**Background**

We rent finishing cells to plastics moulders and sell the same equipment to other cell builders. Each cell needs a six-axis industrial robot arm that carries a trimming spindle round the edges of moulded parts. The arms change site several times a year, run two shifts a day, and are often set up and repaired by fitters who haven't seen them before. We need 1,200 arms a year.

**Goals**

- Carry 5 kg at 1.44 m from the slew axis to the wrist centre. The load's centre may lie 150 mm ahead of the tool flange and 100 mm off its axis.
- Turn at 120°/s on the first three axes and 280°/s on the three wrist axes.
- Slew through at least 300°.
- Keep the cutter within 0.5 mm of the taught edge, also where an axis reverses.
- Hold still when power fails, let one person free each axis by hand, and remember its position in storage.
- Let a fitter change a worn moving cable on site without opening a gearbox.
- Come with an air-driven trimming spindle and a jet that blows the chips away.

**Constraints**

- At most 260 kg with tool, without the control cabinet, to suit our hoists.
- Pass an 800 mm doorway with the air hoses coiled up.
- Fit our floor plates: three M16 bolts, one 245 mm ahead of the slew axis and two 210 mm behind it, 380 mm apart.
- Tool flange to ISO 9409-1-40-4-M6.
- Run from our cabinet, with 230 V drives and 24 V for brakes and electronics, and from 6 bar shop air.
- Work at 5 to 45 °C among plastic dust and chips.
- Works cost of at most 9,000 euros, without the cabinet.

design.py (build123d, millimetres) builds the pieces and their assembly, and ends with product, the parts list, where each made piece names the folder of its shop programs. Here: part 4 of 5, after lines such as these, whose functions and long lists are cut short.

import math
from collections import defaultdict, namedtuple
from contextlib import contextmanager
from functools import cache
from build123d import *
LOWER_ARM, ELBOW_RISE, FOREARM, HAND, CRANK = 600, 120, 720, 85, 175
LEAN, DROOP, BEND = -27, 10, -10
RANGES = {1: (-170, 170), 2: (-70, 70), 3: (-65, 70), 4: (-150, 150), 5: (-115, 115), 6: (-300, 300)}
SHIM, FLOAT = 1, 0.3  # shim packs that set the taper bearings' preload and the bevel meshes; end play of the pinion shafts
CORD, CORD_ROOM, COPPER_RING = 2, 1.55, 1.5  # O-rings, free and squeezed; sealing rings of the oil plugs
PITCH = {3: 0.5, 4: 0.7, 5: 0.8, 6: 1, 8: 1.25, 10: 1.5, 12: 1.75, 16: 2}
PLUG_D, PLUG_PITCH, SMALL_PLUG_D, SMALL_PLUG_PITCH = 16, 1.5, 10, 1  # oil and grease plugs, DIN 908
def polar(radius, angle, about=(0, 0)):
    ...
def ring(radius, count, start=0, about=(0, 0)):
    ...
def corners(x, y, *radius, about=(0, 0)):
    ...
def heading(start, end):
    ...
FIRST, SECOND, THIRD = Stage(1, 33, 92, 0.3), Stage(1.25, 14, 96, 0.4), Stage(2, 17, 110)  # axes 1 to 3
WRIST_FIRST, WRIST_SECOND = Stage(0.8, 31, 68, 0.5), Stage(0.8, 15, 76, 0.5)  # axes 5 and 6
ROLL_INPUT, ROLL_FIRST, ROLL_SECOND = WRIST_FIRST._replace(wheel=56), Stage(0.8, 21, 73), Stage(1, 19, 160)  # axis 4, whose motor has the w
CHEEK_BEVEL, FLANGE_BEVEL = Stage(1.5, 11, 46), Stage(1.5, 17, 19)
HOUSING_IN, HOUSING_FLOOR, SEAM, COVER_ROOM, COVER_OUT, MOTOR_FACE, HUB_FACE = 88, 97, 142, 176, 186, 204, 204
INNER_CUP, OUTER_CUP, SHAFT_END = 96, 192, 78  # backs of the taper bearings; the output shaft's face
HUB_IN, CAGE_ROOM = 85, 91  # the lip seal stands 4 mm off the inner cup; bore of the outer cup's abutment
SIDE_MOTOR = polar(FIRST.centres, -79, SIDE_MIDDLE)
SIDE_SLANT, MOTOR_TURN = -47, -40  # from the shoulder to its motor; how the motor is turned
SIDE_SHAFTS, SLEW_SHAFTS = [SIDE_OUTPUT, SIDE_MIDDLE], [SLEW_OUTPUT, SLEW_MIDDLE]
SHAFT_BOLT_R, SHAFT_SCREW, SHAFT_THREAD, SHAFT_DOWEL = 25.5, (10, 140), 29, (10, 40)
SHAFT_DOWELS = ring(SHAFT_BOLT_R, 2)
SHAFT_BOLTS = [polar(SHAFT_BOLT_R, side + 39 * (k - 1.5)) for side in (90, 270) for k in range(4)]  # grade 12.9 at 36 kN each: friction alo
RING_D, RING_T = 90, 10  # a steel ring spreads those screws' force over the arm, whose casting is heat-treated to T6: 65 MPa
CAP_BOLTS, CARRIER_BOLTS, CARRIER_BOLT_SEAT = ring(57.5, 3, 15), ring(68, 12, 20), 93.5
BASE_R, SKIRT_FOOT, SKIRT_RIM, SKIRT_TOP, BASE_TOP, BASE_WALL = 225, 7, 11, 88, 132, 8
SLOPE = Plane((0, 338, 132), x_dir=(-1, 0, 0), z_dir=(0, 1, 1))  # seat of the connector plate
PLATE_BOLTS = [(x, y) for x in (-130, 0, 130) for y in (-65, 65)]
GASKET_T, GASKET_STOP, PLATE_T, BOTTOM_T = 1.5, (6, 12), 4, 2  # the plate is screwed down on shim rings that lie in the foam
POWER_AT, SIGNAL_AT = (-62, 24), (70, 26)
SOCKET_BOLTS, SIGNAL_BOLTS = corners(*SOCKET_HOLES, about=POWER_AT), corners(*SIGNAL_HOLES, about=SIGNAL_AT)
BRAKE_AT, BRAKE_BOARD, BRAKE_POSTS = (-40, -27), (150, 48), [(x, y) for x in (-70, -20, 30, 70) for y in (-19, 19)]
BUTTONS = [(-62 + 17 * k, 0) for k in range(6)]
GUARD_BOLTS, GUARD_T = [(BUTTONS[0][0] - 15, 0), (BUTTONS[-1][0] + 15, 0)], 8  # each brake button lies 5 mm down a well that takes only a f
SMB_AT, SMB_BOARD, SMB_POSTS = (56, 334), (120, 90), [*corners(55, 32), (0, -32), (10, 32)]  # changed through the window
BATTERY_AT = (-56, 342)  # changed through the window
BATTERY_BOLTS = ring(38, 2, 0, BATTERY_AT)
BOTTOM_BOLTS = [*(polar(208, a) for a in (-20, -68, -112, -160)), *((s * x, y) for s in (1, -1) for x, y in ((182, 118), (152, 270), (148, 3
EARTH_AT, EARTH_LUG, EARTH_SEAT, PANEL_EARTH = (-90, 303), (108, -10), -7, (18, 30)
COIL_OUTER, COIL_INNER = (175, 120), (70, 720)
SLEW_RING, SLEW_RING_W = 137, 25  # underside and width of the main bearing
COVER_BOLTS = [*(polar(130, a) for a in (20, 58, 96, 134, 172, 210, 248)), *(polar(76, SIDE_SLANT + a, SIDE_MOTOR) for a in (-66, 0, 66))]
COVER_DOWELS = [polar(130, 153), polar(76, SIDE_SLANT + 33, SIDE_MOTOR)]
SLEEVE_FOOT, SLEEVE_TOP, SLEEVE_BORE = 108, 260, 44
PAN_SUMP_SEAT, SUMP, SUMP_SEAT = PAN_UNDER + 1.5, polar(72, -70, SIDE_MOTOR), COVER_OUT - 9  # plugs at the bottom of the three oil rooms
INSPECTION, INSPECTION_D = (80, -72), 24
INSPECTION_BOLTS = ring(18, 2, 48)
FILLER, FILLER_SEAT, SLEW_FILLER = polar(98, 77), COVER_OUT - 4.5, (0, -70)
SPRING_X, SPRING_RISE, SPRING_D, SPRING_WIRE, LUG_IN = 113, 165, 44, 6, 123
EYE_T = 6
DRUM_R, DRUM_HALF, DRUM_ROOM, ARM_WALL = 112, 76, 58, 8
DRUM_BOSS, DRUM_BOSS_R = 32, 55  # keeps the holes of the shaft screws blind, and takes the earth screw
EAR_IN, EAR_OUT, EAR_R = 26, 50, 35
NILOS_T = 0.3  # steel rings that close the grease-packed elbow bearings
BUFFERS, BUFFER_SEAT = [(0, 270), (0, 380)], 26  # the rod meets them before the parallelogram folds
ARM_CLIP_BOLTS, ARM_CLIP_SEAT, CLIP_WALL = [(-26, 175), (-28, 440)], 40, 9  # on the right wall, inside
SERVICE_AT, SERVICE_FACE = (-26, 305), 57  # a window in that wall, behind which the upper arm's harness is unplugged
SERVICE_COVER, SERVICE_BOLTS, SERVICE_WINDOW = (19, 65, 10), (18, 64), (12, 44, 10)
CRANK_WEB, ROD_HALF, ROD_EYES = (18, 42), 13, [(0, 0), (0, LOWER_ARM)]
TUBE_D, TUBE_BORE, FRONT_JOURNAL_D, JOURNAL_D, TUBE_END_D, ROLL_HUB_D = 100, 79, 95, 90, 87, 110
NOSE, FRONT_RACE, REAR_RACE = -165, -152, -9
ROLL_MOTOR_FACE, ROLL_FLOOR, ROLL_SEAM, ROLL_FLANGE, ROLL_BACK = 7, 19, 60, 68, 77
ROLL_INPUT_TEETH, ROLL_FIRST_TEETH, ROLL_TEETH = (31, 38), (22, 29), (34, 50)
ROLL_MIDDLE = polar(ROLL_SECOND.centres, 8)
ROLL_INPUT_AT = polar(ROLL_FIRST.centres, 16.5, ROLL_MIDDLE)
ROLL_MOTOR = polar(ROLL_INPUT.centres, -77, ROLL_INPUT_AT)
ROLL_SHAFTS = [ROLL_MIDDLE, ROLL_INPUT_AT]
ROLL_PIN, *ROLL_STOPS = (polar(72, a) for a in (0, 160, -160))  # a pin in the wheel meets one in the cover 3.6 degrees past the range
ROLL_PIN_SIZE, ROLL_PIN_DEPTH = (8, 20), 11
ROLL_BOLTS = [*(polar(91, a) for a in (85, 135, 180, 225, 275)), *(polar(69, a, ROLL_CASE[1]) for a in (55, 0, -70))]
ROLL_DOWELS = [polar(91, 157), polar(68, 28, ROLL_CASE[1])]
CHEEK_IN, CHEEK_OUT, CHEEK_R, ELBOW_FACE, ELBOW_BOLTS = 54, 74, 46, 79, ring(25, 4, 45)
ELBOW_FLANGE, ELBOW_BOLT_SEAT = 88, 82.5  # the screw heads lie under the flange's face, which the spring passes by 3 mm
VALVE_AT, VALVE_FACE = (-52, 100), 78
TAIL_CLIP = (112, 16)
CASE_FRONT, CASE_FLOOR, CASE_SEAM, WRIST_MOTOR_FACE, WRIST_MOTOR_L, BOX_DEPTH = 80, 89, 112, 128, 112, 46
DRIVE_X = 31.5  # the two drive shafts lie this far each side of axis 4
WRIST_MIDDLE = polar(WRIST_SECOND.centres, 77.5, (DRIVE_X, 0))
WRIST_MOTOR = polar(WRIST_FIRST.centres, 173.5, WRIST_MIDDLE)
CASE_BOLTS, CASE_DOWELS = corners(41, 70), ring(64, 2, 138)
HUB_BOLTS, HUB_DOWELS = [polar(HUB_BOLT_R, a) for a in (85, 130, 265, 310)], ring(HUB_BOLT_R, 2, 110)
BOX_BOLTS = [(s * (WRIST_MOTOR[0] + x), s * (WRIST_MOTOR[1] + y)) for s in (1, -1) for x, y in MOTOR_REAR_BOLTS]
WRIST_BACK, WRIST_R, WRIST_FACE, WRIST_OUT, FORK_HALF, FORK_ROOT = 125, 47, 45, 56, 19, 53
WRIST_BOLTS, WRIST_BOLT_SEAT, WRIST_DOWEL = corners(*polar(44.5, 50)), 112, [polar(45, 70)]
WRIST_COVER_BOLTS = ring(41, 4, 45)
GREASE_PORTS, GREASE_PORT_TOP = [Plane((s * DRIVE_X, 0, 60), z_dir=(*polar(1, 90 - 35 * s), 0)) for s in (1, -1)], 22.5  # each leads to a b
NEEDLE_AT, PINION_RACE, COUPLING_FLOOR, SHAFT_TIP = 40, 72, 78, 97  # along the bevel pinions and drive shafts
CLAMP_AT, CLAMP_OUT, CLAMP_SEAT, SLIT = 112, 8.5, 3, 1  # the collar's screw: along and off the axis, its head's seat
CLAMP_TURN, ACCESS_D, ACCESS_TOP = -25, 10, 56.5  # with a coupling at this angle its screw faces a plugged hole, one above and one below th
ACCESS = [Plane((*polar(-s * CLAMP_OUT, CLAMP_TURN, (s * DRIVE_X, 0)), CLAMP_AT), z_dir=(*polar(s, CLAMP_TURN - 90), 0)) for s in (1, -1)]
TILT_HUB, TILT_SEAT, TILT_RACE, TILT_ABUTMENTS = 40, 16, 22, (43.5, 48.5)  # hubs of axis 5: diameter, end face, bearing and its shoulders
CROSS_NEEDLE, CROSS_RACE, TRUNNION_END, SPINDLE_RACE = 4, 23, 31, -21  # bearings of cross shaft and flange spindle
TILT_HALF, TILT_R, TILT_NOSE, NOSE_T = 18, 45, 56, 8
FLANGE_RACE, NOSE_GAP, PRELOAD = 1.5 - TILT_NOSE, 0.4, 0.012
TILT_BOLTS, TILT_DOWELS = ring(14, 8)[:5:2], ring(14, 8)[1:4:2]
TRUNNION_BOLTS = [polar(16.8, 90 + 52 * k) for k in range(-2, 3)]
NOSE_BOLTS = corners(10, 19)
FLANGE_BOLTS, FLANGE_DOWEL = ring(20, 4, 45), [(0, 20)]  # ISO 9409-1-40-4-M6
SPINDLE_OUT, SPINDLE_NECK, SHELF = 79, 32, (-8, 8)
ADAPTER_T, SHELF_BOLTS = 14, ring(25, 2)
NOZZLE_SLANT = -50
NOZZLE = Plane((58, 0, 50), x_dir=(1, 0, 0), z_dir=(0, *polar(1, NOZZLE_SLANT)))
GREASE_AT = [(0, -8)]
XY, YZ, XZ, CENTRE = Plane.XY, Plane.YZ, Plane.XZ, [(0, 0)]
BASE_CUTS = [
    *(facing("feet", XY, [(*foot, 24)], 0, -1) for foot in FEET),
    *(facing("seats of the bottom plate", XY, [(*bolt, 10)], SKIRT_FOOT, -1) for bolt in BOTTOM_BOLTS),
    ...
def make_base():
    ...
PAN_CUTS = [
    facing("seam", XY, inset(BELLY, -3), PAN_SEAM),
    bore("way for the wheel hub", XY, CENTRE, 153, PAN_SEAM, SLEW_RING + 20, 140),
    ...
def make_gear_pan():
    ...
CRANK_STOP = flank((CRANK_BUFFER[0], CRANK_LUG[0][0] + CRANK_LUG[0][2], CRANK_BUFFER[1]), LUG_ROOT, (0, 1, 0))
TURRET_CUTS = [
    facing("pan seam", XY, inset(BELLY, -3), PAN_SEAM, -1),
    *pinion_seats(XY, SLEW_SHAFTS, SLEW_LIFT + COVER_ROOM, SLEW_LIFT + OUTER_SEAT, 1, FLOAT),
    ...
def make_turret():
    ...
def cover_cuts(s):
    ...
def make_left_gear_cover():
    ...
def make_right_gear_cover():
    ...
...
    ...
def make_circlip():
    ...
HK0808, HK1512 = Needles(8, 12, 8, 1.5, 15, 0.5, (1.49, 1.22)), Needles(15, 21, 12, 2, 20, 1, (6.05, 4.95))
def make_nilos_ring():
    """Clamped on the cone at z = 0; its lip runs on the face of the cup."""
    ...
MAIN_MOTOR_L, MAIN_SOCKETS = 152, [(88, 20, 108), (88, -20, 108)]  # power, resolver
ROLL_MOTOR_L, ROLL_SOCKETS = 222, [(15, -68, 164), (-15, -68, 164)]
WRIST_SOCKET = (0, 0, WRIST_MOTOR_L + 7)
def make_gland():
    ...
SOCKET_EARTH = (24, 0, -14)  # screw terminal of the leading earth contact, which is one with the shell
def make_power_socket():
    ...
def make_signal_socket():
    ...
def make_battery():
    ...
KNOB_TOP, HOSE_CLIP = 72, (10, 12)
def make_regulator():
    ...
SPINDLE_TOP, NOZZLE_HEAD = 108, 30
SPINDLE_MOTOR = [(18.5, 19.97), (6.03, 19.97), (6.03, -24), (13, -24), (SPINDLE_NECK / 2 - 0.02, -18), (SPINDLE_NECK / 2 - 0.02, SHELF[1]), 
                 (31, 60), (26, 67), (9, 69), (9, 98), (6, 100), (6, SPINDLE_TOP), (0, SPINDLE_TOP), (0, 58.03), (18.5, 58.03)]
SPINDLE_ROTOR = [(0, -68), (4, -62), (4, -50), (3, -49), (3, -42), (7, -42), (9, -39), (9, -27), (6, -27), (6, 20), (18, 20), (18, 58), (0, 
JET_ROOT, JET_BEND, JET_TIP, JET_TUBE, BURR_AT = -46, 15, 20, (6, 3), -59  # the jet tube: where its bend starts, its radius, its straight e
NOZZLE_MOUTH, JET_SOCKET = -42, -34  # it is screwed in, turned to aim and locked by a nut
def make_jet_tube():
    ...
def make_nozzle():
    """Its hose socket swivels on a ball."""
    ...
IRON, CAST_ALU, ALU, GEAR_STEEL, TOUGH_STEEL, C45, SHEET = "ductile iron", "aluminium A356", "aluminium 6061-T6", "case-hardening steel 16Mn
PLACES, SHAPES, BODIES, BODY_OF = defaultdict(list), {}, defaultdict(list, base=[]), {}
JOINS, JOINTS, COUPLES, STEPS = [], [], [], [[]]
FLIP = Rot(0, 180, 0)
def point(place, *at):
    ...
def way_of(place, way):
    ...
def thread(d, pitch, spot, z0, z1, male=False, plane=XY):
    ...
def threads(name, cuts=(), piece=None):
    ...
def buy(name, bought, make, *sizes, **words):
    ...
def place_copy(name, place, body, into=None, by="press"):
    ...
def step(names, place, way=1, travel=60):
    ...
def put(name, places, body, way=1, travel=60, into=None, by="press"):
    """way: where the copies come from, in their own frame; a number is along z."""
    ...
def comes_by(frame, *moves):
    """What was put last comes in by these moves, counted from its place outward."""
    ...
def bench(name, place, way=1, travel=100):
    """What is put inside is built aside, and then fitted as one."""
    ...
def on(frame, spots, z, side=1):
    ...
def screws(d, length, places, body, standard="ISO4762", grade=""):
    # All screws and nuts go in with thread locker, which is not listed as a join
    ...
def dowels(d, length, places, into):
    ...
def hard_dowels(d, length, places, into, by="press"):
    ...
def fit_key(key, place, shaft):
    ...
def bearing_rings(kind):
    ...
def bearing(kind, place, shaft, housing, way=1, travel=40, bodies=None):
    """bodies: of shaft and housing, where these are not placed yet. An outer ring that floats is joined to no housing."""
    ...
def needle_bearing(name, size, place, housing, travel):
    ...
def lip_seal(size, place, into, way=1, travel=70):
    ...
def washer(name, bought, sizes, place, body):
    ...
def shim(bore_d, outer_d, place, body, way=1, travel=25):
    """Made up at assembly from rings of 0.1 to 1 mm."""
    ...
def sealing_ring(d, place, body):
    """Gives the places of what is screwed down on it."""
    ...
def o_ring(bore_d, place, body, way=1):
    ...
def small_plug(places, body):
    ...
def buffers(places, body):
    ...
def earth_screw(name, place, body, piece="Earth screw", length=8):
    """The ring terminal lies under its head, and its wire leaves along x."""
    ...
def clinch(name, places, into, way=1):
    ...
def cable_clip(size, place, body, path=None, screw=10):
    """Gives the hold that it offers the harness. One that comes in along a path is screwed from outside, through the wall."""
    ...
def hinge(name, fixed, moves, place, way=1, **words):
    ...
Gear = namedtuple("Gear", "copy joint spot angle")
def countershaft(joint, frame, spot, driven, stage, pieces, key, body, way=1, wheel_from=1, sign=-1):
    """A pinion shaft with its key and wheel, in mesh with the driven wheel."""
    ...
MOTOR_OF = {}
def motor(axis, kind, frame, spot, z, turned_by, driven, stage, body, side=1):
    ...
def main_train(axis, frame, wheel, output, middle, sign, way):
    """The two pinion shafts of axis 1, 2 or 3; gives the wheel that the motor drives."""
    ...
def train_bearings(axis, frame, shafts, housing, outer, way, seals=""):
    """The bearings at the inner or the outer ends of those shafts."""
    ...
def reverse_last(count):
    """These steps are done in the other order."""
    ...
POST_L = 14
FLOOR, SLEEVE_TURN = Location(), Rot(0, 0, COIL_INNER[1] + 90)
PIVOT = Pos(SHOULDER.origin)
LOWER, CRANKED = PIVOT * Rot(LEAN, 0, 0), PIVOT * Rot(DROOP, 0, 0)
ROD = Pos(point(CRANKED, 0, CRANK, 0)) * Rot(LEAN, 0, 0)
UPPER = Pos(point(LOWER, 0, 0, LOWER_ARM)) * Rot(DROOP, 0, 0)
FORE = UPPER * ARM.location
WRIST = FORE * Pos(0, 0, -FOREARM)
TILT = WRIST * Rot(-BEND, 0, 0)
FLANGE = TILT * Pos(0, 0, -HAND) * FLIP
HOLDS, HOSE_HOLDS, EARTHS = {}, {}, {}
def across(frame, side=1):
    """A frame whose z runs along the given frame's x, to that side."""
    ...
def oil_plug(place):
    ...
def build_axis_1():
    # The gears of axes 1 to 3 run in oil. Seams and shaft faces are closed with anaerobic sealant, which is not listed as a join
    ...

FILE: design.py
def build_shoulder():
    cone, cup = bearing_rings("32914")
    for s in (1, -1):
        lip_seal((70, 90, 7), across(PIVOT, s) * Pos(0, 0, HUB_IN), "Turret-1")
        put(cup, across(PIVOT, s) * Pos(0, 0, INNER_CUP), "turret", into="Turret-1")
    buffers(CRANK_STOP.location, "turret")
    with bench("lower arm", LOWER, (0, -1, 0), 400):
        arm = put("Lower arm", LOWER, "lower arm")
        put("Pressure ring", across(LOWER, -1), "lower arm", 1, 20)
        for name, (y, z) in zip(("arm low", "arm high"), ARM_CLIP_BOLTS):
            HOLDS[name] = cable_clip(ARM_CLIP, across(LOWER) * Pos(y, z, -ARM_CLIP_SEAT), "lower arm", [(0, 0, 30), (0, LOWER_ARM + 60 - z, 0)])
        front = LOWER * DAMPER_FACE.location * Rot(0, 0, 90)
        put("Damper", front, "lower arm")
        washer("Damper sleeve", "steel spacer sleeve for M6, 10 x 6", DAMPER_SLEEVE, front, "lower arm")
        washer("Large washer M6", "large washer DIN9021 M6", (6.4, 18, 1.6), front * Pos(0, 0, DAMPER_SLEEVE[2]), "lower arm")
        screws(6, 16, on(front, CENTRE, DAMPER_SLEEVE[2] + 1.6), "lower arm", "ISO7380")
        earth_screw("arm earth", across(LOWER) * Pos(0, 0, -DRUM_BOSS) * Rot(0, 0, 140), "lower arm")
        buffers(on(LOWER * XZ.location, BUFFERS, -BUFFER_SEAT, -1), "lower arm")
        buffers(LOWER * ARM_STOP.location, "lower arm")
        with bench("carrier", across(LOWER), 1, 40):
            carrier = put("Bearing carrier", across(PIVOT), "turret")
            bearing("61816", across(PIVOT) * Pos(0, 0, DRUM_HALF - 12), carrier, None, -1, bodies=(None, "lower arm"))
        with bench("crank and rod", CRANKED):
            crank = put("Crank", CRANKED, "crank")
            pin = put("Crank pin", across(ROD), "crank", 1, 80, crank)
            with bench("rod", across(ROD), -1, 50):
                rod = put("Parallel rod", ROD, "rod")
                for z, host, body in ((0, pin, "crank"), (LOWER_ARM, "Rod pin-1", "upper arm")):
                    bearing("GE20", across(ROD) * Pos(0, z, -8), host, rod, bodies=(body, "rod"))
                clip = buy("Circlip 35", "bore circlip DIN 472 35 x 1.5, groove 37 x 1.6", make_bore_circlip, material="spring steel", finish="blackened steel", flexible=True)
                put(clip, on(across(ROD), ROD_EYES, 6.05), "rod", 1, 12, rod, "snap")
            pin_nut(across(ROD, -1) * Pos(0, 0, 8), "crank")
        comes_by(CRANKED, (-36, 0, 0), (0, 220, 0))
    for s, axis, angle, name in ((-1, 2, LEAN, "Right gear cover"), (1, 3, DROOP, "Left gear cover")):
        frame, mirrored = across(PIVOT, s), lambda spots: [(s * x, y) for x, y in spots]
        *shafts, drive = mirrored([*SIDE_SHAFTS, SIDE_MOTOR])
        spin = frame * Rot(0, 0, s * angle)
        if s > 0:
            screws(6, 16, sealing_ring(6, on(frame, CARRIER_BOLTS, CARRIER_BOLT_SEAT), "turret"), "turret")
        train_bearings(axis, frame, shafts, "Turret-1", False, 1)
        with bench(f"wheel {axis}", frame):
            body, longer = ("crank", 0) if s > 0 else ("lower arm", RING_T)
            wheel = put("Shoulder wheel", spin, body)
            hard_dowels(SHAFT_DOWEL[0], SHAFT_DOWEL[1] + longer, on(spin, SHAFT_DOWELS, SHAFT_END + SHAFT_DOWEL[1] / 2, -1), wheel)
            put(cone, frame * Pos(0, 0, INNER_CUP), body, -1, 70, wheel)
            put(cone, frame * Pos(0, 0, OUTER_CUP) * FLIP, body, -1, 30, wheel)
        screws(SHAFT_SCREW[0], SHAFT_SCREW[1] + longer, on(spin, SHAFT_BOLTS, OUTER_CUP), body, grade="12.9")
        first = main_train(axis, frame, Gear(wheel, f"axis {axis}", (0, 0), s * angle), *shafts, -s, 1)
        dowels(8, 20, on(frame, mirrored(COVER_DOWELS), SEAM - 10), "Turret-1")
        with bench(f"gear cover {axis}", frame, 1, 80):
            cover = put(name, PIVOT, "turret")
            small_plug(sealing_ring(SMALL_PLUG_D, on(frame, mirrored([SUMP]), SUMP_SEAT), "turret"), "turret")
        train_bearings(axis, frame, shafts, cover, True, 1)
        reverse_last(3)
        screws(8, 40, on(frame, mirrored(COVER_BOLTS), SEAM + 26), "turret")
        put(cup, frame * Pos(0, 0, OUTER_CUP) * FLIP, "turret", -1, 40, cover)
        put("Shoulder shim", frame * Pos(0, 0, OUTER_CUP), "turret", 1, 25)
        cap_bolts = mirrored(CAP_BOLTS)
        with bench(f"hub cap {axis}", frame, 1, 60):
            put("Hub cap", frame * Rot(0, 0, heading((0, 0), cap_bolts[0]) - heading((0, 0), CAP_BOLTS[0])), "turret")
            o_ring(100 - 2 * CORD, frame * Pos(0, 0, sum(CAP_GROOVE) / 2), "turret", -1)
        screws(6, 18, on(frame, cap_bolts, HUB_FACE + 4), "turret")
        oil_plug(on(frame, mirrored([FILLER]), FILLER_SEAT))
        motor(axis, "Main", frame, drive, MOTOR_FACE, 90 + s * (MOTOR_TURN - 90), first, FIRST, "turret")
        (window,), (bolt, _) = on(frame, mirrored([INSPECTION]), MOTOR_FACE), mirrored(INSPECTION_BOLTS)
        window *= Rot(0, 0, heading((0, 0), bolt) - heading((0, 0), INSPECTION_BOLTS[0]))
        with bench(f"inspection cover {axis}", frame, 1, 30):
            put("Inspection cover", window, "turret")
            o_ring(INSPECTION_D - 2 * CORD, window * Pos(0, 0, sum(INSPECTION_GROOVE) / 2), "turret", -1)
        screws(5, 16, on(window, INSPECTION_BOLTS, INSPECTION_T), "turret")
        lug = frame * Pos(0, SPRING_RISE)
        put("Spring pin", lug, "turret", -1, 24, "Turret-1")
        put("Lifting eye", lug * Pos(0, 0, SEAM), "turret")
        screws(8, 20, on(lug, CENTRE, SEAM + EYE_T), "turret")


def pin_nut(place, body):
    washer("Washer M16", "ISO7089 M16", (17, 30, 3), place, body)
    put(buy("Thin nut M16", "ISO4035 M16", make_thin_nut, 16, 24), place * Pos(0, 0, 3), body, 1, 20)


def build_axis_4():
    housing = put("Elbow housing", UPPER, "upper arm")
    HOLDS["elbow"] = cable_clip(ARM_CLIP, across(UPPER) * Pos(*TAIL_CLIP, -CHEEK_IN) * Rot(0, 0, 68), "upper arm", [(0, 0, 10), (-90, 0, 0)])
    with bench("tube", FORE, -1, 260):
        tube = put("Arm tube", FORE, "forearm")
        put("Seal sleeve", FORE, "forearm", 1, 250, tube)
        bearing("71819", FORE * Pos(0, 0, FRONT_RACE), tube, housing, 1, 240)
    lip_seal((TUBE_D, 120, 12), FORE * Pos(0, 0, NOSE), housing, -1, 450)
    bearing("71818", FORE * Pos(0, 0, REAR_RACE), tube, housing, 1, 100)
    put("Tube nut", FORE * Pos(0, 0, REAR_RACE + 13), "forearm", 1, 90)
    screws(4, 6, on(FORE, [NUT_LOCK], REAR_RACE + 13 + NUT_SLIT + 6 - 0.05), "forearm", "ISO4026")
    fit_key(TUBE_KEY, FORE, tube)
    with bench("roll wheel", FORE, 1, 60):
        wheel = put("Roll wheel", FORE, "forearm", into=tube)
        hard_dowels(*ROLL_PIN_SIZE, on(FORE, [ROLL_PIN], ROLL_TEETH[1] - ROLL_PIN_DEPTH), wheel, "glue")
    first = countershaft("middle shaft 4", FORE, ROLL_MIDDLE, Gear(wheel, "axis 4", (0, 0), 0), ROLL_SECOND, ("Roll pinion shaft", "Roll first wheel"), ROLL_KEY, "upper arm", wheel_from=-1)
    shafts = list(zip(ROLL_SHAFTS, ("Roll pinion shaft-1", "Roll input shaft-1"), ("middle shaft 4", "input shaft 4")))
    for spot, shaft, joint in shafts:
        bearing("6900", FORE * Pos(*spot, ROLL_FLOOR - 6), shaft, housing, travel=60, bodies=(joint, None))
    reverse_last(4)
    driven = countershaft("input shaft 4", FORE, ROLL_INPUT_AT, first, ROLL_FIRST, ("Roll input shaft", "Roll input wheel"), ROLL_INPUT_KEY, "upper arm")
    dowels(5, 12, on(FORE, ROLL_DOWELS, ROLL_SEAM - 6), housing)
    with bench("elbow cover", FORE, 1, 40):
        cover = put("Elbow cover", FORE, "upper arm")
        lip_seal((ROLL_HUB_D, 130, 12), FORE * Pos(0, 0, ROLL_SEAM + 13) * FLIP, cover)
        hard_dowels(*ROLL_PIN_SIZE, on(FORE, ROLL_STOPS, ROLL_SEAM + ROLL_PIN_DEPTH, -1), cover)
    for spot, shaft, _ in shafts:
        bearing("6900", FORE * Pos(*spot, ROLL_SEAM + 1), shaft, cover)
    reverse_last(3)
    screws(5, 16, on(FORE, ROLL_BOLTS, ROLL_FLANGE - 1), "upper arm")
    motor(4, "Roll", FORE, ROLL_MOTOR, ROLL_MOTOR_FACE, 180, driven, ROLL_INPUT, "upper arm", -1)


CROSS_TURN = 3.5 * 360 / FLANGE_BEVEL.pinion  # brings a tooth of the cross pinion into the spindle wheel's gap
PINION_PITCH = 360 / CHEEK_BEVEL.pinion
DRIVE_TURN = {1: BEND * CHEEK_BEVEL.ratio + PINION_PITCH / 2, -1: (CROSS_TURN - BEND) * CHEEK_BEVEL.ratio - 6 * PINION_PITCH}
WRIST_AXES = ((1, 5), (-1, 6))


def drive_line(frame, side):
    return frame * Pos(side * DRIVE_X, 0) * Rot(0, 0, DRIVE_TURN[side])


def clamp_couplings():
    """Once the drive shafts are in."""
    for k, ((s, axis), hole) in enumerate(zip(WRIST_AXES, ACCESS), 1):
        screws(4, 10, on(drive_line(WRIST, s) * XZ.location, CLAMP_BOLT, CLAMP_SEAT), f"drive shaft {axis}", grade="12.9")
        comes_by(drive_line(WRIST, s) * XZ.location, ACCESS_TOP + 16)
        JOINS.append([f"Coupling-{k}", f"Drive shaft-{k}", "clamp"])
        screws(ACCESS_D, 10, on(WRIST * hole.location, CENTRE, ACCESS_TOP), "forearm", "ISO4026")

def build_wrist_drives():
    dowels(5, 12, on(FORE, HUB_DOWELS, CASE_FRONT - 6), "Roll wheel-1")
    case = put("Drive case", FORE, "forearm")
    screws(5, 20, on(FORE, HUB_BOLTS, CASE_FLOOR), "forearm")
    firsts = []
    for (s, axis), middle in zip(WRIST_AXES, both(WRIST_MIDDLE)):
        joint, place = f"drive shaft {axis}", drive_line(FORE, s)
        bearing("6900", FORE * Pos(*middle, CASE_FLOOR - 6), f"Wrist pinion shaft-{axis - 4}", case, bodies=(f"middle shaft {axis}", None))
        with bench(joint, FORE, 1, 760):  # it is turned by its wheel until its key finds the coupling
            shaft = put("Drive shaft", place, joint)
            bearing("6900", place * Pos(0, 0, CASE_FLOOR - 6), shaft, None, bodies=(None, "forearm"))
            fit_key(DRIVE_KEYS[1], place, shaft)
            wheel = put("Drive wheel", place, joint, 1, 40, shaft)
            fit_key(DRIVE_KEYS[0], place, shaft)
        firsts.append(countershaft(f"middle shaft {axis}", FORE, middle, Gear(wheel, joint, (s * DRIVE_X, 0), DRIVE_TURN[s]), WRIST_SECOND, ("Wrist pinion shaft", "Wrist first wheel"), WRIST_KEY, "forearm"))
        bearing("6900", place * Pos(0, 0, CASE_SEAM), shaft, None, bodies=(None, "forearm"))
    dowels(5, 12, on(FORE, CASE_DOWELS, CASE_SEAM - 6), case)
    for k, middle in enumerate(both(WRIST_MIDDLE), 1):
        bearing("6900", FORE * Pos(*middle, CASE_SEAM), f"Wrist pinion shaft-{k}", "Motor plate-1", bodies=(None, "forearm"))
    put("Motor plate", FORE, "forearm")
    screws(5, 25, on(FORE, CASE_BOLTS, WRIST_MOTOR_FACE), "forearm")
    for (s, axis), spot, first in zip(WRIST_AXES, both(WRIST_MOTOR), firsts):
        motor(axis, "Wrist", FORE, spot, WRIST_MOTOR_FACE, 90 - 90 * s, first, WRIST_FIRST, "forearm")
    put("Box plate", BOXED * Pos(0, 0, -BOTTOM_T), "forearm")


BOXED = FORE * Pos(0, 0, WRIST_MOTOR_FACE + WRIST_MOTOR_L + BOTTOM_T)


def build_wrist():
    housing = put("Wrist housing", WRIST, "forearm")
    pinions = {}
    for s, axis in WRIST_AXES:
        joint, place = f"drive shaft {axis}", drive_line(WRIST, s)
        with bench(f"bevel pinion {axis}", place, 1, 110):  # a tube mandrel over the bare shank presses the cup home
            pinions[axis] = put("Bevel pinion", place * Rot(180, 0, 0), joint)
            needle_bearing("Needle bearing", HK1512, place * Pos(0, 0, NEEDLE_AT), housing, 80)
        shim(12, 18, place * Pos(0, 0, PINION_RACE - SHIM), joint, 1, 60)
        bearing("6901", place * Pos(0, 0, PINION_RACE), pinions[axis], housing, 1, 60)
        fit_key(PINION_KEY, place * Rot(180, 0, 0), pinions[axis])
        comes_by(place, (4, 0, 0), 55)
        hinge(joint, "forearm", joint, place * Pos(0, 0, PINION_RACE + 3))
    put("Bearing keeper", WRIST * Pos(0, 0, COUPLING_FLOOR), "forearm")
    screws(5, 10, on(WRIST, CENTRE, COUPLING_FLOOR + BOTTOM_T), "forearm")
    for s, axis in WRIST_AXES:
        put("Coupling", drive_line(WRIST, s), f"drive shaft {axis}", 1, 55, pinions[axis])
    with bench("tilt body", WRIST, -1, 120):
        body = put("Tilt body", TILT, "hand")
        needle_bearing("Cross needle bearing", HK0808, across(TILT) * Pos(0, 0, CROSS_NEEDLE), body, 30)
        with bench("flange spindle", TILT, -1, 60):
            spindle = put("Flange spindle", TILT * Rot(0, 0, 180), "flange")
            shim(15, 21, TILT * Pos(0, 0, SPINDLE_RACE), "flange", -1, 60)
            bearing("7002", TILT * Pos(0, 0, SPINDLE_RACE - 9), spindle, body, -1, 60)
            put("Spindle sleeve", TILT, "flange", -1)
            put("Spindle spacer", TILT, "hand", -1)
            bearing("7002", TILT * Pos(0, 0, FLANGE_RACE), spindle, body, -1)
            fit_key(FLANGE_KEY, TILT * Rot(0, 0, 180), spindle)
        nose = TILT * Pos(0, 0, -TILT_NOSE) * FLIP
        lip_seal((25, 32, 4), nose * Pos(0, 0, NOSE_T - 0.5) * FLIP, put("Nose plate", nose, "hand"), -1)
        screws(4, 12, on(nose, NOSE_BOLTS, 3.5), "hand")
        put("Tool flange", FLANGE, "flange")
        washer("Thick washer M6", "heavy washer DIN7349 M6", (6.4, 17, 3), FLANGE * Pos(0, 0, -14), "flange")
        screws(6, 16, on(FLANGE, CENTRE, -11), "flange")
        small_plug(on(TILT * XZ.location, GREASE_AT, 4 - TILT_R, -1), "hand")
    for s, host in ((1, "Tilt wheel-1"), (-1, "Trunnion-1")):
        put("Tilt shim", across(WRIST, s) * Pos(0, 0, TILT_RACE - SHIM), "forearm", 1, 40)
        bearing("61808", across(WRIST, s) * Pos(0, 0, TILT_RACE), host, housing, bodies=("hand", None))
    hard_dowels(6, 20, on(across(TILT), TILT_DOWELS, TILT_SEAT - 12), body)
    tilt_wheel = put("Tilt wheel", TILT * Plane((DRIVE_X, 0, 0), x_dir=(0, 0, 1), z_dir=(-1, 0, 0)).location, "hand", -1)
    screws(5, 35, on(across(TILT), TILT_BOLTS, DRIVE_X - WHEEL_BACK - 4.5), "hand")
    cross = TILT * Rot(CROSS_TURN, 0, 0) * Plane((0, 0, 0), x_dir=(0, 0, -1), z_dir=(1, 0, 0)).location
    with bench("trunnion", cross, -1, 70):
        trunnion = put("Trunnion", across(TILT, -1), "hand")
        with bench("cross shaft", cross, 1, 40):
            shaft = put("Cross shaft", cross, "cross shaft")
            shim(12, 18, cross * Pos(0, 0, -CROSS_RACE), "cross shaft", -1)
        bearing("6001", cross * Pos(0, 0, -TRUNNION_END), shaft, trunnion, -1)
        shim(12, 18, cross * Pos(0, 0, -TRUNNION_END - SHIM), "cross shaft", -1)
        fit_key(CROSS_KEY, cross, shaft)
    put("Trunnion keeper", across(TILT, -1) * Pos(0, 0, TRUNNION_END), "hand")
    screws(3, 25, on(across(TILT, -1), TRUNNION_BOLTS, TRUNNION_END + BOTTOM_T), "hand")
    cross_wheel = put("Cross wheel", cross * Pos(0, 0, -DRIVE_X), "cross shaft", -1, into=shaft)
    end = cross * Pos(0, 0, WHEEL_BACK - DRIVE_X) * FLIP
    washer("Large washer M5", "large washer DIN9021 M5", (5.3, 15, 1.2), end, "cross shaft")
    screws(5, 10, on(end, CENTRE, 1.2), "cross shaft")
    cap = buy("Cheek cap", "hole plug 22 mm, polyethylene", make_round, [(9.8, -7), (10.6, -7), (11.4, -5.3), (11.4, -5.05), (11, -5.05), (11, 0), (15, 0), (14.5, 1.5), (2, 2), (2, 1), (0, 1), (0, 0), (9.8, 0)], material="HDPE", finish="black plastic")
    for s in (1, -1):
        cover = put("Wrist cover", across(WRIST, s), "forearm")
        screws(3, 10, on(across(WRIST, s), WRIST_COVER_BOLTS, WRIST_FACE + 4), "forearm")
        put(cap, across(WRIST, s) * Pos(0, 0, WRIST_OUT), "forearm", 1, 10, cover, "snap")
    for port in GREASE_PORTS:
        screws(6, 6, on(WRIST * port.location, CENTRE, GREASE_PORT_TOP), "forearm", "ISO4026")
    hinge("cross shaft", "hand", "cross shaft", cross * Pos(0, 0, -CROSS_RACE - 4))
    COUPLES[:0] = [{"follows": "drive shaft 5", "drive": "axis 5", "ratio": -CHEEK_BEVEL.ratio, "between": [pinions[5], tilt_wheel]},
                   {"follows": "cross shaft", "drive": "axis 6", "ratio": FLANGE_BEVEL.ratio, "between": [shaft, spindle]},
                   {"follows": "drive shaft 6", "drive": "cross shaft", "ratio": CHEEK_BEVEL.ratio, "between": [pinions[6], cross_wheel]}]


def fit_wrist():
    dowels(5, 12, on(FORE, WRIST_DOWEL, TUBE_FRONT + 6, -1), "Arm tube-1")
    with bench("wrist", WRIST, -1, 40):
        build_wrist()
    for x, y in WRIST_BOLTS:
        screws(5, 25, on(WRIST, [(x, y)], WRIST_BOLT_SEAT, -1), "forearm")
        comes_by(WRIST, -26, (x, y, 0))


SPRINGS = []


def build_elbow():
    cone, cup = bearing_rings("32006")
    nilos = buy("Nilos ring", "Nilos sealing ring 32006 XAV, 30 x 53", make_nilos_ring, material=SHEET, finish="zinc steel")
    for k, s in enumerate((1, -1), 1):
        put(cup, across(UPPER, s) * Pos(0, 0, EAR_OUT - 17), "lower arm", 1, 25, "Lower arm-1")
        put(cone, across(UPPER, s) * Pos(0, 0, EAR_OUT - 17), "upper arm", 1, 25, f"Elbow shaft-{k}")
        put(nilos, across(UPPER, s) * Pos(0, 0, EAR_OUT), "upper arm", 1, 25)
        shim(30, 42, across(UPPER, s) * Pos(0, 0, EAR_OUT + NILOS_T), "upper arm")
    with bench("upper arm", UPPER, 1, 150):
        build_axis_4()
        fit_wrist()
        build_wrist_drives()
        clamp_couplings()
    for s in (1, -1):
        put("Elbow shaft", across(UPPER, s), "upper arm")
        screws(5, 16, on(across(UPPER, s), ELBOW_BOLTS, ELBOW_BOLT_SEAT), "upper arm")
    tail = UPPER * Pos(0, CRANK, 0)
    put("Rod pin", across(tail), "upper arm", 1, 170, "Elbow housing-1")
    put("Rod spacer", across(tail), "upper arm", -1, 90)
    pin_nut(across(tail, -1) * Pos(0, 0, CHEEK_OUT + 0.5), "upper arm")
    clip = buy("Circlip 12", "shaft circlip DIN 471 12 x 1, groove 11.5 x 1.1", make_circlip, material="spring steel", finish="blackened steel", flexible=True)
    for k, s in enumerate((-1, 1), 1):
        low, high = across(PIVOT, s) * Pos(0, SPRING_RISE, SPRING_X) * FLIP, across(UPPER, s) * Pos(0, 0, SPRING_X)
        for place, body, pin in ((low, "turret", f"Spring pin-{k}"), (high, "upper arm", f"Elbow shaft-{3 - k}")):
            put("Spring roller", place, body, 1, 20)
            put(clip, place * Pos(0, 0, 7.15), body, 1, 8, pin, "snap")
        line = Plane(low.position, x_dir=(1, 0, 0), z_dir=high.position - low.position).location
        spring = put("Balancing spring", line * Pos(0, 0, -SPRING_OVER) * Rot(0, 0, 90), "turret", (0, -s, 0), 60)
        SPRINGS.append({"copy": spring, "from": ["turret", point(low)], "to": ["upper arm", point(high)]})


def build_tool():
    dowels(6, 12, on(FLANGE, FLANGE_DOWEL, -6), "Tool flange-1")
    with bench("tool bracket", FLANGE, 1, 30):
        put("Tool adapter", FLANGE, "flange")
        put("Tool bracket", FLANGE, "flange")
        screws(6, 20, on(FLANGE, SHELF_BOLTS, 7, -1), "flange")
    screws(6, 16, on(FLANGE, FLANGE_BOLTS, 7), "flange")
    bought = "air motor spindle 250 W, 25000 rpm, 6 bar, with collet and trimming burr"
    parts = (("Air spindle motor", SPINDLE_MOTOR, "aluminium", 500, "flange"), ("Air spindle rotor", SPINDLE_ROTOR, "steel", 200, "burr"))
    step([place_copy(buy(name, bought, make_round, outline, material=ALU, finish=finish, grams=grams), SPINDLE, body) for name, outline, finish, grams, body in parts], SPINDLE, 1, 90)
    screws(6, 10, on(FLANGE, CENTRE, SPINDLE_OUT + SPINDLE_NECK / 2 + 10 - 0.02), "flange", "ISO4026")
    nozzle = FLANGE * NOZZLE.location
    put(buy("Blow nozzle", "air blow nozzle 12 mm with swivel hose socket and M6 outlet", make_nozzle, material=ALU, finish="aluminium", grams=30, threads=[thread(6, PITCH[6], (0, 0), NOZZLE_MOUTH, JET_SOCKET)]), nozzle, "flange", 1, 100)
    with bench("jet tube", nozzle, -1, 20):
        put(buy("Jet tube", "bendable nozzle tube 6 x 1.5 with M6 thread", make_jet_tube, material=ALU, finish="aluminium", threads=[thread(6, PITCH[6], (0, 0), JET_ROOT, JET_SOCKET - 1, True)]), nozzle, "flange")
        put(buy("Thin nut M6", "ISO4035 M6", make_thin_nut, 6, 10), nozzle * Pos(0, 0, NOZZLE_MOUTH - 3), "flange", 1, 20)
    screws(6, 6, on(across(FLANGE), [(0, NOZZLE.origin.Z)], NOZZLE.origin.X + 12 - 0.02), "flange", "ISO4026")
    side = across(UPPER) * Pos(*VALVE_AT, VALVE_FACE)
    put(buy("Air regulator", "air pressure regulator G1/4 with gauge and air-piloted shut-off, 10 bar", make_regulator, material=ALU, finish="dark grey paint", grams=250, threads=[thread(5, PITCH[5], (0, 13), -KNOB_TOP, 10 - KNOB_TOP, plane=XZ)]), side, "upper arm")
    screws(5, 35, on(side, ring(22, 2), 24), "upper arm")
    HOSE_HOLDS["clip"] = cable_clip(HOSE_CLIP, UPPER * Pos(VALVE_FACE + 13, VALVE_AT[0], VALVE_AT[1] + KNOB_TOP) * Rot(0, 0, 180), "upper arm")


SPINDLE = FLANGE * Pos(0, 0, SPINDLE_OUT) * Rot(-90, 0, 0)
PANEL = SLOPE.location * Pos(0, 0, SHIM + PLATE_T)
UNDERSIDE = SKIRT_FOOT - BOTTOM_T
PLATE_SCREW, PLATE_EARTH_SCREW = 8, 6  # lengths of the screws that point down through the bottom plate, and end clear of the floor


def fit_bottom_plate():
    """It stays on: the spiral and its two clips are reached through the window behind the connector plate."""
    with bench("bottom plate", FLOOR, -1, 60):
        bottom = put("Bottom plate", Pos(0, 0, UNDERSIDE), "base")
        clinch("CLINCH M5", on(FLOOR, [*BATTERY_BOLTS, BASE_CLIP_BOLT, EARTH_AT], UNDERSIDE, -1), bottom)
        clinch("STANDOFF M3x14", on(Pos(*SMB_AT), SMB_POSTS, UNDERSIDE), bottom, -1)
        put("Measurement board", Pos(*SMB_AT, UNDERSIDE + POST_L), "base")
        screws(3, 6, on(Pos(*SMB_AT), SMB_POSTS, UNDERSIDE + POST_L + BOARD_T), "base")
        put(buy("Battery", "lithium battery pack 3.6 V 7 Ah with fuse, in a flanged case, with leads", make_battery, material="ABS", finish="black plastic", grams=70), Pos(*BATTERY_AT, SKIRT_FOOT), "base")
        screws(5, PLATE_SCREW, on(FLOOR, BATTERY_BOLTS, SKIRT_FOOT + 3), "base")
        HOLDS["base"] = cable_clip(TRUNK_CLIP, Pos(*BASE_CLIP_BOLT, SKIRT_FOOT) * Rot(0, 0, COIL_OUTER[1]), "base", screw=PLATE_SCREW)
        put("Bottom gasket", Pos(0, 0, SKIRT_FOOT), "base")
        earth_screw("plate earth", Pos(*EARTH_AT, SKIRT_FOOT) * Rot(0, 0, -90), "base", "Short earth screw", PLATE_EARTH_SCREW)
    screws(6, 12, on(FLOOR, BOTTOM_BOLTS, UNDERSIDE, -1), "base", "ISO7380")


def build_electrics():
    bung = put("Sleeve bung", Pos(0, 0, SLEEVE_TOP), "turret", 1, 30, "Cable sleeve-1")
    HOLDS["turret"] = {"by": bung, "after": bung, "at": [0, 0, SLEEVE_TOP - 6], "along": [0, 0, 1]}
    window = across(LOWER) * Pos(*SERVICE_AT, -SERVICE_FACE) * FLIP
    put("Service cover", window, "lower arm", 1, 20)
    screws(6, 12, on(window, corners(*SERVICE_BOLTS), BOTTOM_T), "lower arm", "ISO7380")
    put("Connection box", BOXED, "forearm")
    screws(5, 45, on(BOXED, BOX_BOLTS, 33), "forearm")
    gland = buy("Cable gland", "split swivel conduit gland M32 x 1.5 with strain relief, for conduit 12, nylon, IP54", make_gland, material="PA6", finish="black plastic", threads=[thread(GLAND_D, GLAND_PITCH, (0, 0), 0, -8, True)])
    gland = put(gland, BOXED * Pos(0, 0, GLAND_SEAT), "forearm")
    HOLDS["gland"] = {"by": gland, "after": gland, "at": point(BOXED, 0, 0, BOX_DEPTH + 10), "along": way_of(BOXED, -1)}
    earth_screw("base earth", SLOPE.location * Pos(*EARTH_LUG, EARTH_SEAT) * Rot(0, 0, 180), "base")
    put("Connector gasket", SLOPE.location, "base")
    shim(*GASKET_STOP, on(SLOPE.location, PLATE_BOLTS, 0), "base")
    with bench("connector plate", PANEL, 1, 60):
        panel = put("Connector plate", PANEL * Pos(0, 0, -PLATE_T), "base")
        posts = PANEL * Pos(*BRAKE_AT)
        clinch("STANDOFF M3x14", on(posts, BRAKE_POSTS, 0, -1), panel, -1)
        cap = buy("Button cap", "rubber push button cap for a 10 mm hole", make_round, [(0, -8.5), (2, -8.5), (2, 1), (4, 1), (4, -PLATE_T - 2), (4.8, -PLATE_T - 2), (5.5, -PLATE_T - 0.4), (5.5, -PLATE_T), (5, -PLATE_T), (5, 0), (6.5, 0), (5, 3), (0, 3)], material="rubber", finish="black rubber")
        put(cap, on(posts, BUTTONS, 0), "base", 1, 15, panel, "snap")
        put("Button guard", posts, "base", 1, 15)
        screws(4, 8, on(posts, GUARD_BOLTS, GUARD_T - 4), "base")
        put("Brake board", posts * Pos(0, 0, -POST_L - BOARD_T), "base", -1)
        screws(3, 6, on(posts, BRAKE_POSTS, -POST_L - BOARD_T, -1), "base")
        put(buy("Power socket", "heavy-duty bulkhead socket, size 10 B, 42 crimp contacts 10 A 250 V", make_power_socket, material="aluminium A380", finish="grey paint", grams=190), PANEL * Pos(*POWER_AT), "base")
        screws(4, 8, on(PANEL, SOCKET_BOLTS, 4), "base")
        put(buy("Signal socket", "circular bayonet socket, shell 14, 12 crimp contacts, square flange", make_signal_socket, material="zinc", finish="nickel", grams=30), PANEL * Pos(*SIGNAL_AT), "base")
        screws(3, 6, on(PANEL, SIGNAL_BOLTS, 3), "base")
        earth_screw("panel earth", PANEL * Pos(*PANEL_EARTH, -PLATE_T) * FLIP, "base")
    screws(6, 12, on(PANEL, PLATE_BOLTS, 0), "base", "ISO7380")


def travel(axis, drawn=0):
    return [limit - drawn for limit in RANGES[axis]]


def build_robot():
    hinge("axis 1", "base", "turret", Pos(0, 0, SLEW_RING + SLEW_RING_W / 2), range=travel(1))
    # The controller keeps crank and lower arm within 70 degrees of square: each has its full range with the other at zero.
    hinge("axis 2", "turret", "lower arm", across(PIVOT), range=travel(2, LEAN), after={"axis 3": -DROOP})
    hinge("axis 3", "turret", "crank", across(PIVOT), range=travel(3, DROOP), after={"axis 2": -LEAN})
    hinge("elbow", "lower arm", "upper arm", across(UPPER))
    hinge("rod", "crank", "rod", across(ROD))
    hinge("axis 4", "upper arm", "forearm", FORE, range=travel(4))
    hinge("axis 5", "forearm", "hand", across(WRIST), range=travel(5, -BEND))
    hinge("axis 6", "hand", "flange", FLANGE, range=travel(6))
    hinge("spindle", "flange", "burr", SPINDLE)
    build_axis_1()
    fit_bottom_plate()
    build_shoulder()
    build_elbow()
    build_electrics()
    build_tool()
    for name, *plan in (
        ("Base", BASE_CUTS), ("Gear pan", PAN_CUTS), ("Turret", TURRET_CUTS), ("Left gear cover", cover_cuts(1)), ("Right gear cover", cover_cuts(-1)), ("Lower arm", LOWER_ARM_CUTS), ("Crank", CRANK_CUTS),
        ("Elbow housing", ELBOW_CUTS), ("Connection box", BOX_CUTS), ("Wrist housing", WRIST_CUTS), ("Tilt body", TILT_CUTS), ("Slew wheel", SLEW_WHEEL_CUTS), ("Roll wheel", ROLL_WHEEL_CUTS),
        ("Cross shaft", CROSS_SHAFT_CUTS), ("Flange spindle", FLANGE_SPINDLE_CUTS), ("Bearing carrier", CARRIER_CUTS), ("Spring pin", SPRING_PIN_CUTS), ("Arm tube", TUBE_CUTS, TUBE), ("Tool flange", TOOL_FLANGE_CUTS),
        ("Drive case", CASE_CUTS), ("Motor plate", MOTOR_PLATE_CUTS), ("Tool bracket", BRACKET_CUTS), ("Crank pin", (), CRANK_PIN), ("Rod pin", (), ROD_PIN),
        ("Tube nut", TUBE_NUT_CUTS, TUBE_NUT), ("Connector plate", SOCKET_THREADS), ("Cable sleeve", SLEEVE_CUTS), ("Coupling", COUPLING_CUTS),
    ):
        threads(name, *plan)


def copies(name, shape=None):
    shape = shape or SHAPES[name]
    return [place * shape for place in PLACES[name]]


# ======== Wiring
def motor_plugs(axis):
    """Power: 1 to 4 U, V, W and earth; 5, 6 brake; 7, 8 thermistor. Resolver: six cores and the screen, on a wrist motor from pin 9."""
    case, _, place = MOTOR_OF[axis]
    kinds, spots, out = (("M23 8", "M12 8"), MAIN_SOCKETS, -1) if axis < 4 else (("M17 8", "M12 8"), ROLL_SOCKETS, -1) if axis == 4 else (["Micro-Fit 2x8"], [WRIST_SOCKET], (0, -1, 0))
    return {f"{end}{axis}": {"on": case, "by": kind, "at": point(place, *at), "out": way_of(place, out), "row": way_of(place, (1, 0, 0)), "keyed": f"marked sleeve, axis {axis}"}
            for end, kind, at in zip("mr", kinds, spots)}

def panel_end(copy, spot, columns, count, pitch):
    """The contacts behind a socket of the connector plate."""
    rows = count // columns
    pins = {str(k + 1): point(PANEL, spot[0] + pitch * (k % columns - (columns - 1) / 2), spot[1] + pitch * (k // columns - (rows - 1) / 2), -14) for k in range(count)}
    return {"on": copy, "by": "solder", "at": point(PANEL, *spot, -14), "out": way_of(PANEL, -1), "pins": pins}


def led(frame, *spots):
    return [point(frame, *spot) for spot in spots]


def covered(cover, *via):
    return {"via": list(via), "cover": cover}


def screen(start, end):
    return ["GND", str(start), str(end), "screen", 0]


def coil():
    """The spiral of axis 1, every 30 degrees between its two clips."""
    (r0, a0), (r1, a1) = COIL_OUTER, COIL_INNER
    return [[*polar(r0 + (r1 - r0) * (a - a0) / (a1 - a0), a), COIL_LEVEL + 1] for a in range(a0 + 30, a1, 30)]


PAIRS = {  # inline plugs: the two harnesses, kind, body, frame, place, the way to the second harness, row
    "main pair": ("Panel", "Lower", "Mini-Fit 2x8", "base", FLOOR, (85, 222, 26), (-1, 0, 0), (0, 0, 1)),
    "small pair": ("Panel", "Lower", "Micro-Fit 2x7", "base", FLOOR, (85, 250, 20), (-1, 0, 0), (0, 0, 1)),
    "arm pair": ("Lower", "Upper", "Micro-Fit 2x10", "lower arm", LOWER, (-16, *SERVICE_AT), (0, 0, 1), (0, 1, 0)),
    "resolver pair": ("Lower", "Upper", "Micro-Fit 2x11", "lower arm", LOWER, (-34, *SERVICE_AT), (0, 0, 1), (0, 1, 0)),
}


def inline_plugs(harness):
    return {name: {"by": kind, "body": body, "at": point(frame, *at), "out": way_of(frame, tuple(s * c for c in way)), "row": way_of(frame, row), "mates": f"{other}.{name}"}
            for name, (first, second, kind, body, frame, at, way, row) in PAIRS.items() for s, own, other in ((-1, first, second), (1, second, first)) if own == harness}


def motor_wires():
    """Each conductor with the pins that it passes, cut into the wires between them."""
    supply = sum(BRAKE_AMPS.values())
    lines = [["+24V", ["power.27", "main pair.14", "brakes.1"], "AWG20 red flex", supply], ["GND", ["power.28", "main pair.15", "brakes.9"], "AWG20 blue flex", supply],
             ["RELEASE", ["power.29", "main pair.16", "brakes.8"], "AWG20 orange flex", supply], ["PE", ["earth.1", "main pair.13", "arm earth.1"], "AWG20 green-yellow PTFE flex"],
             *(["PE", ["earth.1", f"{end} earth.1"], "1.5 mm2 green-yellow"] for end in ("socket", "panel", "plate", "base"))]
    chain = [["power.25", "small pair.13", "m1.7"], ["m1.8", "m2.7"], ["m2.8", "m3.7"], ["m3.8", "arm pair.19", "m4.7"], ["m4.8", "m5.7"], ["m5.8", "m6.7"], ["m6.8", "arm pair.20", "small pair.14", "power.26"]]
    lines += [[f"PTC{k}", pins, "AWG26 violet flex", 0.01] for k, pins in enumerate(chain)]
    for axis, amps in MOTOR_AMPS.items():
        (gauge, pair), slot = ("AWG20", "main pair") if axis < 4 else ("AWG22", "small pair"), (axis - 1) % 3
        onward = lambda pin: [f"{pair}.{4 * slot + pin}"] * (pin < 5) + [f"arm pair.{6 * slot + pin}"] * (axis > 3) + [f"m{axis}.{pin}"]
        lines += [[f"{phase}{axis}", [f"power.{3 * axis - 3 + pin}", *onward(pin)], f"{gauge} {colour} PTFE flex", amps] for pin, (phase, colour) in enumerate(zip("UVW", ("black", "brown", "grey")), 1)]
        lines += [["PE", ["earth.1", *onward(4)], f"{gauge} green-yellow PTFE flex"], [f"BRAKE{axis}", [f"brakes.{axis + 1}", *onward(5)], "AWG24 red flex", BRAKE_AMPS[axis]],
                  ["GND", [f"brakes.{axis + 9}", *onward(6)], "AWG24 blue flex", BRAKE_AMPS[axis]]]
    return [[net, start, end, *size] for net, pins, *size in lines for start, end in zip(pins, pins[1:])]


def resolver_cables():
    cables = []
    for axis in RANGES:
        slot, (plug, first) = (axis - 1) % 3, (f"r{axis}", 1) if axis < 5 else (f"m{axis}", 9)
        shared = [*range(6 * slot + 1, 6 * slot + 7), 19 + slot]
        stations = [*((end, shared) for end in (["lower resolvers"] if axis < 4 else ["upper resolvers", "resolver pair"])), (plug, range(first, first + 7))]
        for (start, pins), (end, far) in zip(stations, stations[1:]):
            cores = [[net, str(a), str(b), colour, 0.03] for net, a, b, colour in zip(RESOLVER_NETS[axis], pins, far, CORE_COLOURS)]
            cables.append({"kind": "6x0.14 screened robot cable, twisted pairs", "d": 4.5, "from": start, "to": end, "cores": [*cores, screen(pins[-1], far[-1])]})
    return cables


def harness(name, ends, holds, forks, runs, axes=()):
    """It is finished and tested on the bench, with all its plugs on, and takes the wires that lie between its ends."""
    ends = {**inline_plugs(name), **ends, **{end: plug for axis in axes for end, plug in motor_plugs(axis).items()}}
    return {"name": name, "after": SPRINGS[-1]["copy"], "ends": ends, "holds": {**{hold: HOLDS[hold] for hold in holds}, **forks}, "runs": runs,
            "wires": [wire for wire in motor_wires() if all(pin.split(".")[0] in ends for pin in wire[1:3])],
            "cables": [cable for cable in resolver_cables() if cable["from"] in ends and cable["to"] in ends]}


def panel_harness():
    ends = {
        "power": panel_end("Power socket-1", POWER_AT, 7, 42, 4.8),
        "socket earth": {"on": "Power socket-1", "by": "ferrule", "at": point(PANEL * Pos(*POWER_AT), *SOCKET_EARTH), "out": way_of(PANEL, -1)},
        "earth": {"by": "splice", "at": [-40, 285, 72], "along": [0, -1, -0.5], "body": "base"},
        **{f"{end} earth": EARTHS[f"{end} earth"] for end in ("plate", "base", "panel")},
    }
    forks = {"panel fork": {"at": [130, 285, 62], "along": [0, -0.8, -0.6]}}
    runs = [
        covered("braid", "power", 280, [55, 285, 112], [30, 300, 92], [55, 325, 88], [110, 322, 84], "panel fork"),  # a loop, so that the connector plate can be laid aside
        *([f"{end} earth", length, "earth"] for end, length in (("socket", 170), ("panel", 170), ("plate", 140), ("base", 120))),
        covered("braid", "earth", 230, [-25, 258, 80], [40, 262, 98], [95, 300, 92], "panel fork"),
        ["panel fork", 100, [128, 238, 30], "main pair"],
        ["panel fork", 80, [122, 258, 30], "small pair"],
    ]
    return harness("Panel", ends, (), forks, runs)


def lower_harness():
    """Its flat plugs are fed down the cable sleeve, one after the other."""
    ends = {"brakes": {"board": "Brake board-1", "ref": "J1"}, "lower resolvers": {"board": "Measurement board-1", "ref": "J1"},
            "upper resolvers": {"board": "Measurement board-1", "ref": "J2"}, "arm earth": EARTHS["arm earth"]}
    forks = {"base fork": {"at": [-25, 195, 26], "along": [-0.7, -0.7, -0.15]}, "turret fork": {"at": [0, 0, 276], "along": [0, 0, 1]}}
    # Outside the castings every single wire lies in a closed conduit or sleeve; the resolver cables have their own sheath.
    runs = [
        covered("braid", "main pair", 110, "base fork"),
        covered("braid", "small pair", 125, "base fork"),
        covered("braid", "brakes", 235, [-18, 305, 66], [-35, 270, 36], [-5, 235, 26], "base fork"),
        ["upper resolvers", 185, "base fork"],
        ["lower resolvers", 185, [32, 300, 64], [42, 275, 76], [30, 245, 58], "base fork"],
        covered("sleeve", "base fork", 80, "base", 1330, *coil(), "bracket", 335, *led(Rot(0, 0, COIL_INNER[1]), (56, 44, 28), (20, 52, 46), (2, 24, 76), (0, 0, 125), (0, 0, 230)), "turret", 22, "turret fork"),
        covered("conduit 7", "turret fork", 275, [15, 15, 310], [60, 55, 300], [125, 105, 278], "m1"),
        ["turret fork", 240, [20, 12, 310], [65, 48, 305], [120, 75, 295], "r1"],
        *(covered("conduit 7", "turret fork", 305, [s * 20, 18, 306], [s * 75, 55, 285], [s * 140, 62, 277], [s * 200, 48, 277], end) for s, end in ((-1, "m2"), (1, "m3"))),
        *(["turret fork", 335, [s * 20, 18, 306], [s * 75, 60, 292], [s * 140, 70, 287], [s * 200, 58, 287], end] for s, end in ((-1, "r2"), (1, "r3"))),
        covered("sleeve", "turret fork", 485, [-26, -6, 335], [-28, -65, 410], *led(LOWER, (-14, 10, -20), (-22, -35, 70)), "arm low"),
        ["arm low", 205, point(LOWER, -30, -52, 80), "arm earth"],
        *(["arm low", 135, pair] for pair in ("arm pair", "resolver pair")),
    ]
    return harness("Lower", ends, ("base", "bracket", "turret", "arm low"), forks, runs, (1, 2, 3))


def upper_harness():
    """It takes the wear of axes 3 and 4, and is changed by itself: its three clips are screwed from outside."""
    forks = {"elbow fork": {"at": point(UPPER, -45, 134.5, -8), "along": way_of(UPPER, (0.06, 1, -0.4))}}
    runs = [
        *([pair, 140, "arm high"] for pair in ("arm pair", "resolver pair")),
        covered("sleeve", "arm high", 310, *led(LOWER, (-16, -36, 505), (-12, -25, 590)), point(UPPER, -20, 40, 20), "elbow", 30, "elbow fork"),
        covered("conduit 7", "elbow fork", 480, *led(UPPER, (-47, CRANK, -20), (-62, 222, -14), (-98, 215, 0), (-110, 100, 26), (-118, 0, 36)), "m4"),
        ["elbow fork", 530, *led(UPPER, (-47, CRANK, -26), (-66, 232, -18), (-112, 222, 0), (-135, 100, 26), (-146, 0, 36)), "r4"],
        # The conduit swivels in the gland, and the wires twist over its whole length.
        covered("conduit 12", "elbow fork", 620, *led(UPPER, (-36, CRANK, -23), (-30, 320, -38), (-12, 428, 30), (0, 395, 112)), "gland"),
        *(["gland", 70, end] for end in ("m5", "m6")),
    ]
    return harness("Upper", {}, ("arm high", "elbow", "gland"), forks, runs, (4, 5, 6))


def base_harnesses():
    link = {"kind": "6x0.14 screened cable, twisted pairs", "d": 4.4, "from": "socket", "to": "board",
            "cores": [[net, str(k), str(k), colour, 0.4 if net in ("+24V", "GND") else 0.02] for k, (net, colour) in enumerate(zip(LINK_PINS, CORE_COLOURS), 1)] + [screen(7, 7)]}
    return [
        {"name": "Serial link", "after": EARTHS["base earth"]["on"], "ends": {"socket": panel_end("Signal socket-1", SIGNAL_AT, 3, 9, 4), "board": {"board": "Measurement board-1", "ref": "J3"}},
         "runs": [["socket", 260, [-78, 300, 95], [-55, 335, 60], [-5, 372, 72], "board"]], "cables": [link]},
        {"name": "Battery leads", "after": EARTHS["plate earth"]["on"], "runs": [{"via": ["battery", 100, [-8, 330, 58], "board"], "cover": "twisted"}],
         "ends": {"battery": {"on": "Battery-1", "by": "lead", "at": [BATTERY_AT[0] + 15, BATTERY_AT[1] - 26, SKIRT_FOOT + 9], "out": [0, -1, 0], "row": [1, 0, 0]}, "board": {"board": "Measurement board-1", "ref": "J4"}},
         "wires": [["VBAT", "battery.1", "board.1", "AWG24 red", 0.01], ["GND", "battery.2", "board.2", "AWG24 black", 0.01]]},
    ]


def hose(name, kind, d, start, end, *via, **holds):
    return {"name": name, "ends": {"start": start, "end": end}, "holds": holds, "runs": [["start", *via, "end"]], "cables": [{"kind": kind, "d": d, "from": "start", "to": "end"}]}


def air_hoses():
    """The tool's dressing."""
    fitting = lambda copy, frame, at, out: {"on": copy, "by": "fitting", "at": point(frame, *at), "out": way_of(frame, out)}
    port = lambda y, z, out: fitting("Air regulator-1", UPPER, (VALVE_FACE + 13, VALVE_AT[0] + y, VALVE_AT[1] + z), out)
    onward = lambda body, at, out: {"by": "open", "body": body, "at": at, "out": out}
    return [
        hose("Spindle air", "orange PU hose", 8, port(-32, -18, (0, -1, 0)), fitting("Air spindle motor-1", SPINDLE, (0, -31, 30), (0, -1, 0)),
             1070, *led(UPPER, (88, -190, 60), (80, -330, 85), (58, -525, 170), (20, -685, 235), (-10, -830, 290), (-20, -935, 285), (-10, -965, 225))),
        hose("Blow air", "blue PU hose", HOSE_CLIP[0], fitting("Blow nozzle-1", FLANGE * NOZZLE.location * Pos(0, 0, NOZZLE_HEAD) * Rot(-NOZZLE_SLANT, 0, 0), (0, 0, 14), 1), onward("upper arm", [393, 300, 938], [-0.84, 0, 0.54]),
             1050, *led(UPPER, (60, -795, 215), (66, -720, 225), (76, -610, 190), (85, -468, 125), (100, -330, 30), (120, -200, 5), (110, -150, 100)), "clip", 580, [120, 210, 1170], [175, 285, 1090], [248, 300, 1031], **HOSE_HOLDS),
        hose("Air supply", "orange PU hose", 8, port(8, -32, (0.6, 0, -0.8)), onward("lower arm", [268, 305, 345], [0.1, -0.3, 0.95]), 825, [135, 75, 1025], [200, 95, 960], [255, 150, 826], [290, 220, 622], [283, 285, 420]),
        hose("Pilot air", "white PU hose", 10, port(-16, -32, (0.6, 0, -0.8)), onward("lower arm", [245, 120, 368], [-0.05, -0.5, 0.85]), 795, [135, 35, 1008], [200, -5, 905], [232, -50, 730], [240, 15, 545]),
    ]


if __name__ == "__main__":
    build_robot()
    assembly = Compound(children=[
        *copies("Base", make_base()),  # Base
        *copies("Stop pin", make_stop_pin()),  # Stop pin
        *copies("Turret", make_turret()),  # Turret
        *copies("Cable sleeve", make_cable_sleeve()),  # Cable sleeve
        *copies("Slew wheel", make_slew_wheel()),  # Slew wheel
        *copies("Output pinion shaft", make_output_pinion_shaft()),  # Output pinion shaft
        *copies("Second wheel", make_second_wheel()),  # Second wheel
        *copies("Middle pinion shaft", make_middle_pinion_shaft()),  # Middle pinion shaft
        *copies("First wheel", make_first_wheel()),  # First wheel
        *copies("Gear pan", make_gear_pan()),  # Gear pan
        *copies("Main motor pinion", make_main_motor_pinion()),  # Main motor pinion
        *copies("Cable bracket", make_cable_bracket()),  # Cable bracket
        *copies("Sleeve bung", make_sleeve_bung()),  # Sleeve bung
        *copies("Lower arm", make_lower_arm()),  # Lower arm
        *copies("Pressure ring", make_pressure_ring()),  # Pressure ring
        *copies("Damper", make_damper()),  # Damper
        *copies("Bearing carrier", make_bearing_carrier()),  # Bearing carrier
        *copies("Crank", make_crank()),  # Crank
        *copies("Crank pin", make_crank_pin()),  # Crank pin
        *copies("Parallel rod", make_parallel_rod()),  # Parallel rod
        *copies("Shoulder wheel", make_shoulder_wheel()),  # Shoulder wheel
        *copies("Right gear cover", make_right_gear_cover()),  # Right gear cover
        *copies("Shoulder shim", make_shoulder_shim()),  # Shoulder shim
        *copies("Hub cap", make_hub_cap()),  # Hub cap
        *copies("Inspection cover", make_inspection_cover()),  # Inspection cover
        *copies("Spring pin", make_spring_pin()),  # Spring pin
        *copies("Lifting eye", make_lifting_eye()),  # Lifting eye
        *copies("Left gear cover", make_left_gear_cover()),  # Left gear cover
        *copies("Elbow housing", make_elbow_housing()),  # Elbow housing
        *copies("Arm tube", make_arm_tube()),  # Arm tube
        *copies("Seal sleeve", make_seal_sleeve()),  # Seal sleeve
        *copies("Tube nut", make_tube_nut()),  # Tube nut
        *copies("Roll wheel", make_roll_wheel()),  # Roll wheel
        *copies("Roll pinion shaft", make_roll_pinion_shaft()),  # Roll pinion shaft
        *copies("Roll first wheel", make_roll_first_wheel()),  # Roll first wheel
        *copies("Roll input shaft", make_roll_input_shaft()),  # Roll input shaft
        *copies("Roll input wheel", make_roll_input_wheel()),  # Roll input wheel
        *copies("Elbow cover", make_elbow_cover()),  # Elbow cover
        *copies("Small motor pinion", make_small_motor_pinion()),  # Small motor pinion
        *copies("Wrist housing", make_wrist_housing()),  # Wrist housing
        *copies("Bevel pinion", make_bevel_pinion()),  # Bevel pinion
        *copies("Coupling", make_coupling()),  # Coupling
        *copies("Bearing keeper", make_bearing_keeper()),  # Bearing keeper
        *copies("Tilt body", make_tilt_body()),  # Tilt body
        *copies("Flange spindle", make_flange_spindle()),  # Flange spindle
        *copies("Spindle sleeve", make_spindle_sleeve()),  # Spindle sleeve
        *copies("Spindle spacer", make_spindle_spacer()),  # Spindle spacer
        *copies("Nose plate", make_nose_plate()),  # Nose plate
        *copies("Tool flange", make_tool_flange()),  # Tool flange
        *copies("Tilt shim", make_tilt_shim()),  # Tilt shim
        *copies("Tilt wheel", make_tilt_wheel()),  # Tilt wheel
        *copies("Trunnion", make_trunnion()),  # Trunnion
        *copies("Cross shaft", make_cross_shaft()),  # Cross shaft
        *copies("Trunnion keeper", make_trunnion_keeper()),  # Trunnion keeper
        *copies("Cross wheel", make_cross_wheel()),  # Cross wheel
        *copies("Wrist cover", make_wrist_cover()),  # Wrist cover
        *copies("Drive case", make_drive_case()),  # Drive case
        *copies("Drive shaft", make_drive_shaft()),  # Drive shaft
        *copies("Drive wheel", make_drive_wheel()),  # Drive wheel
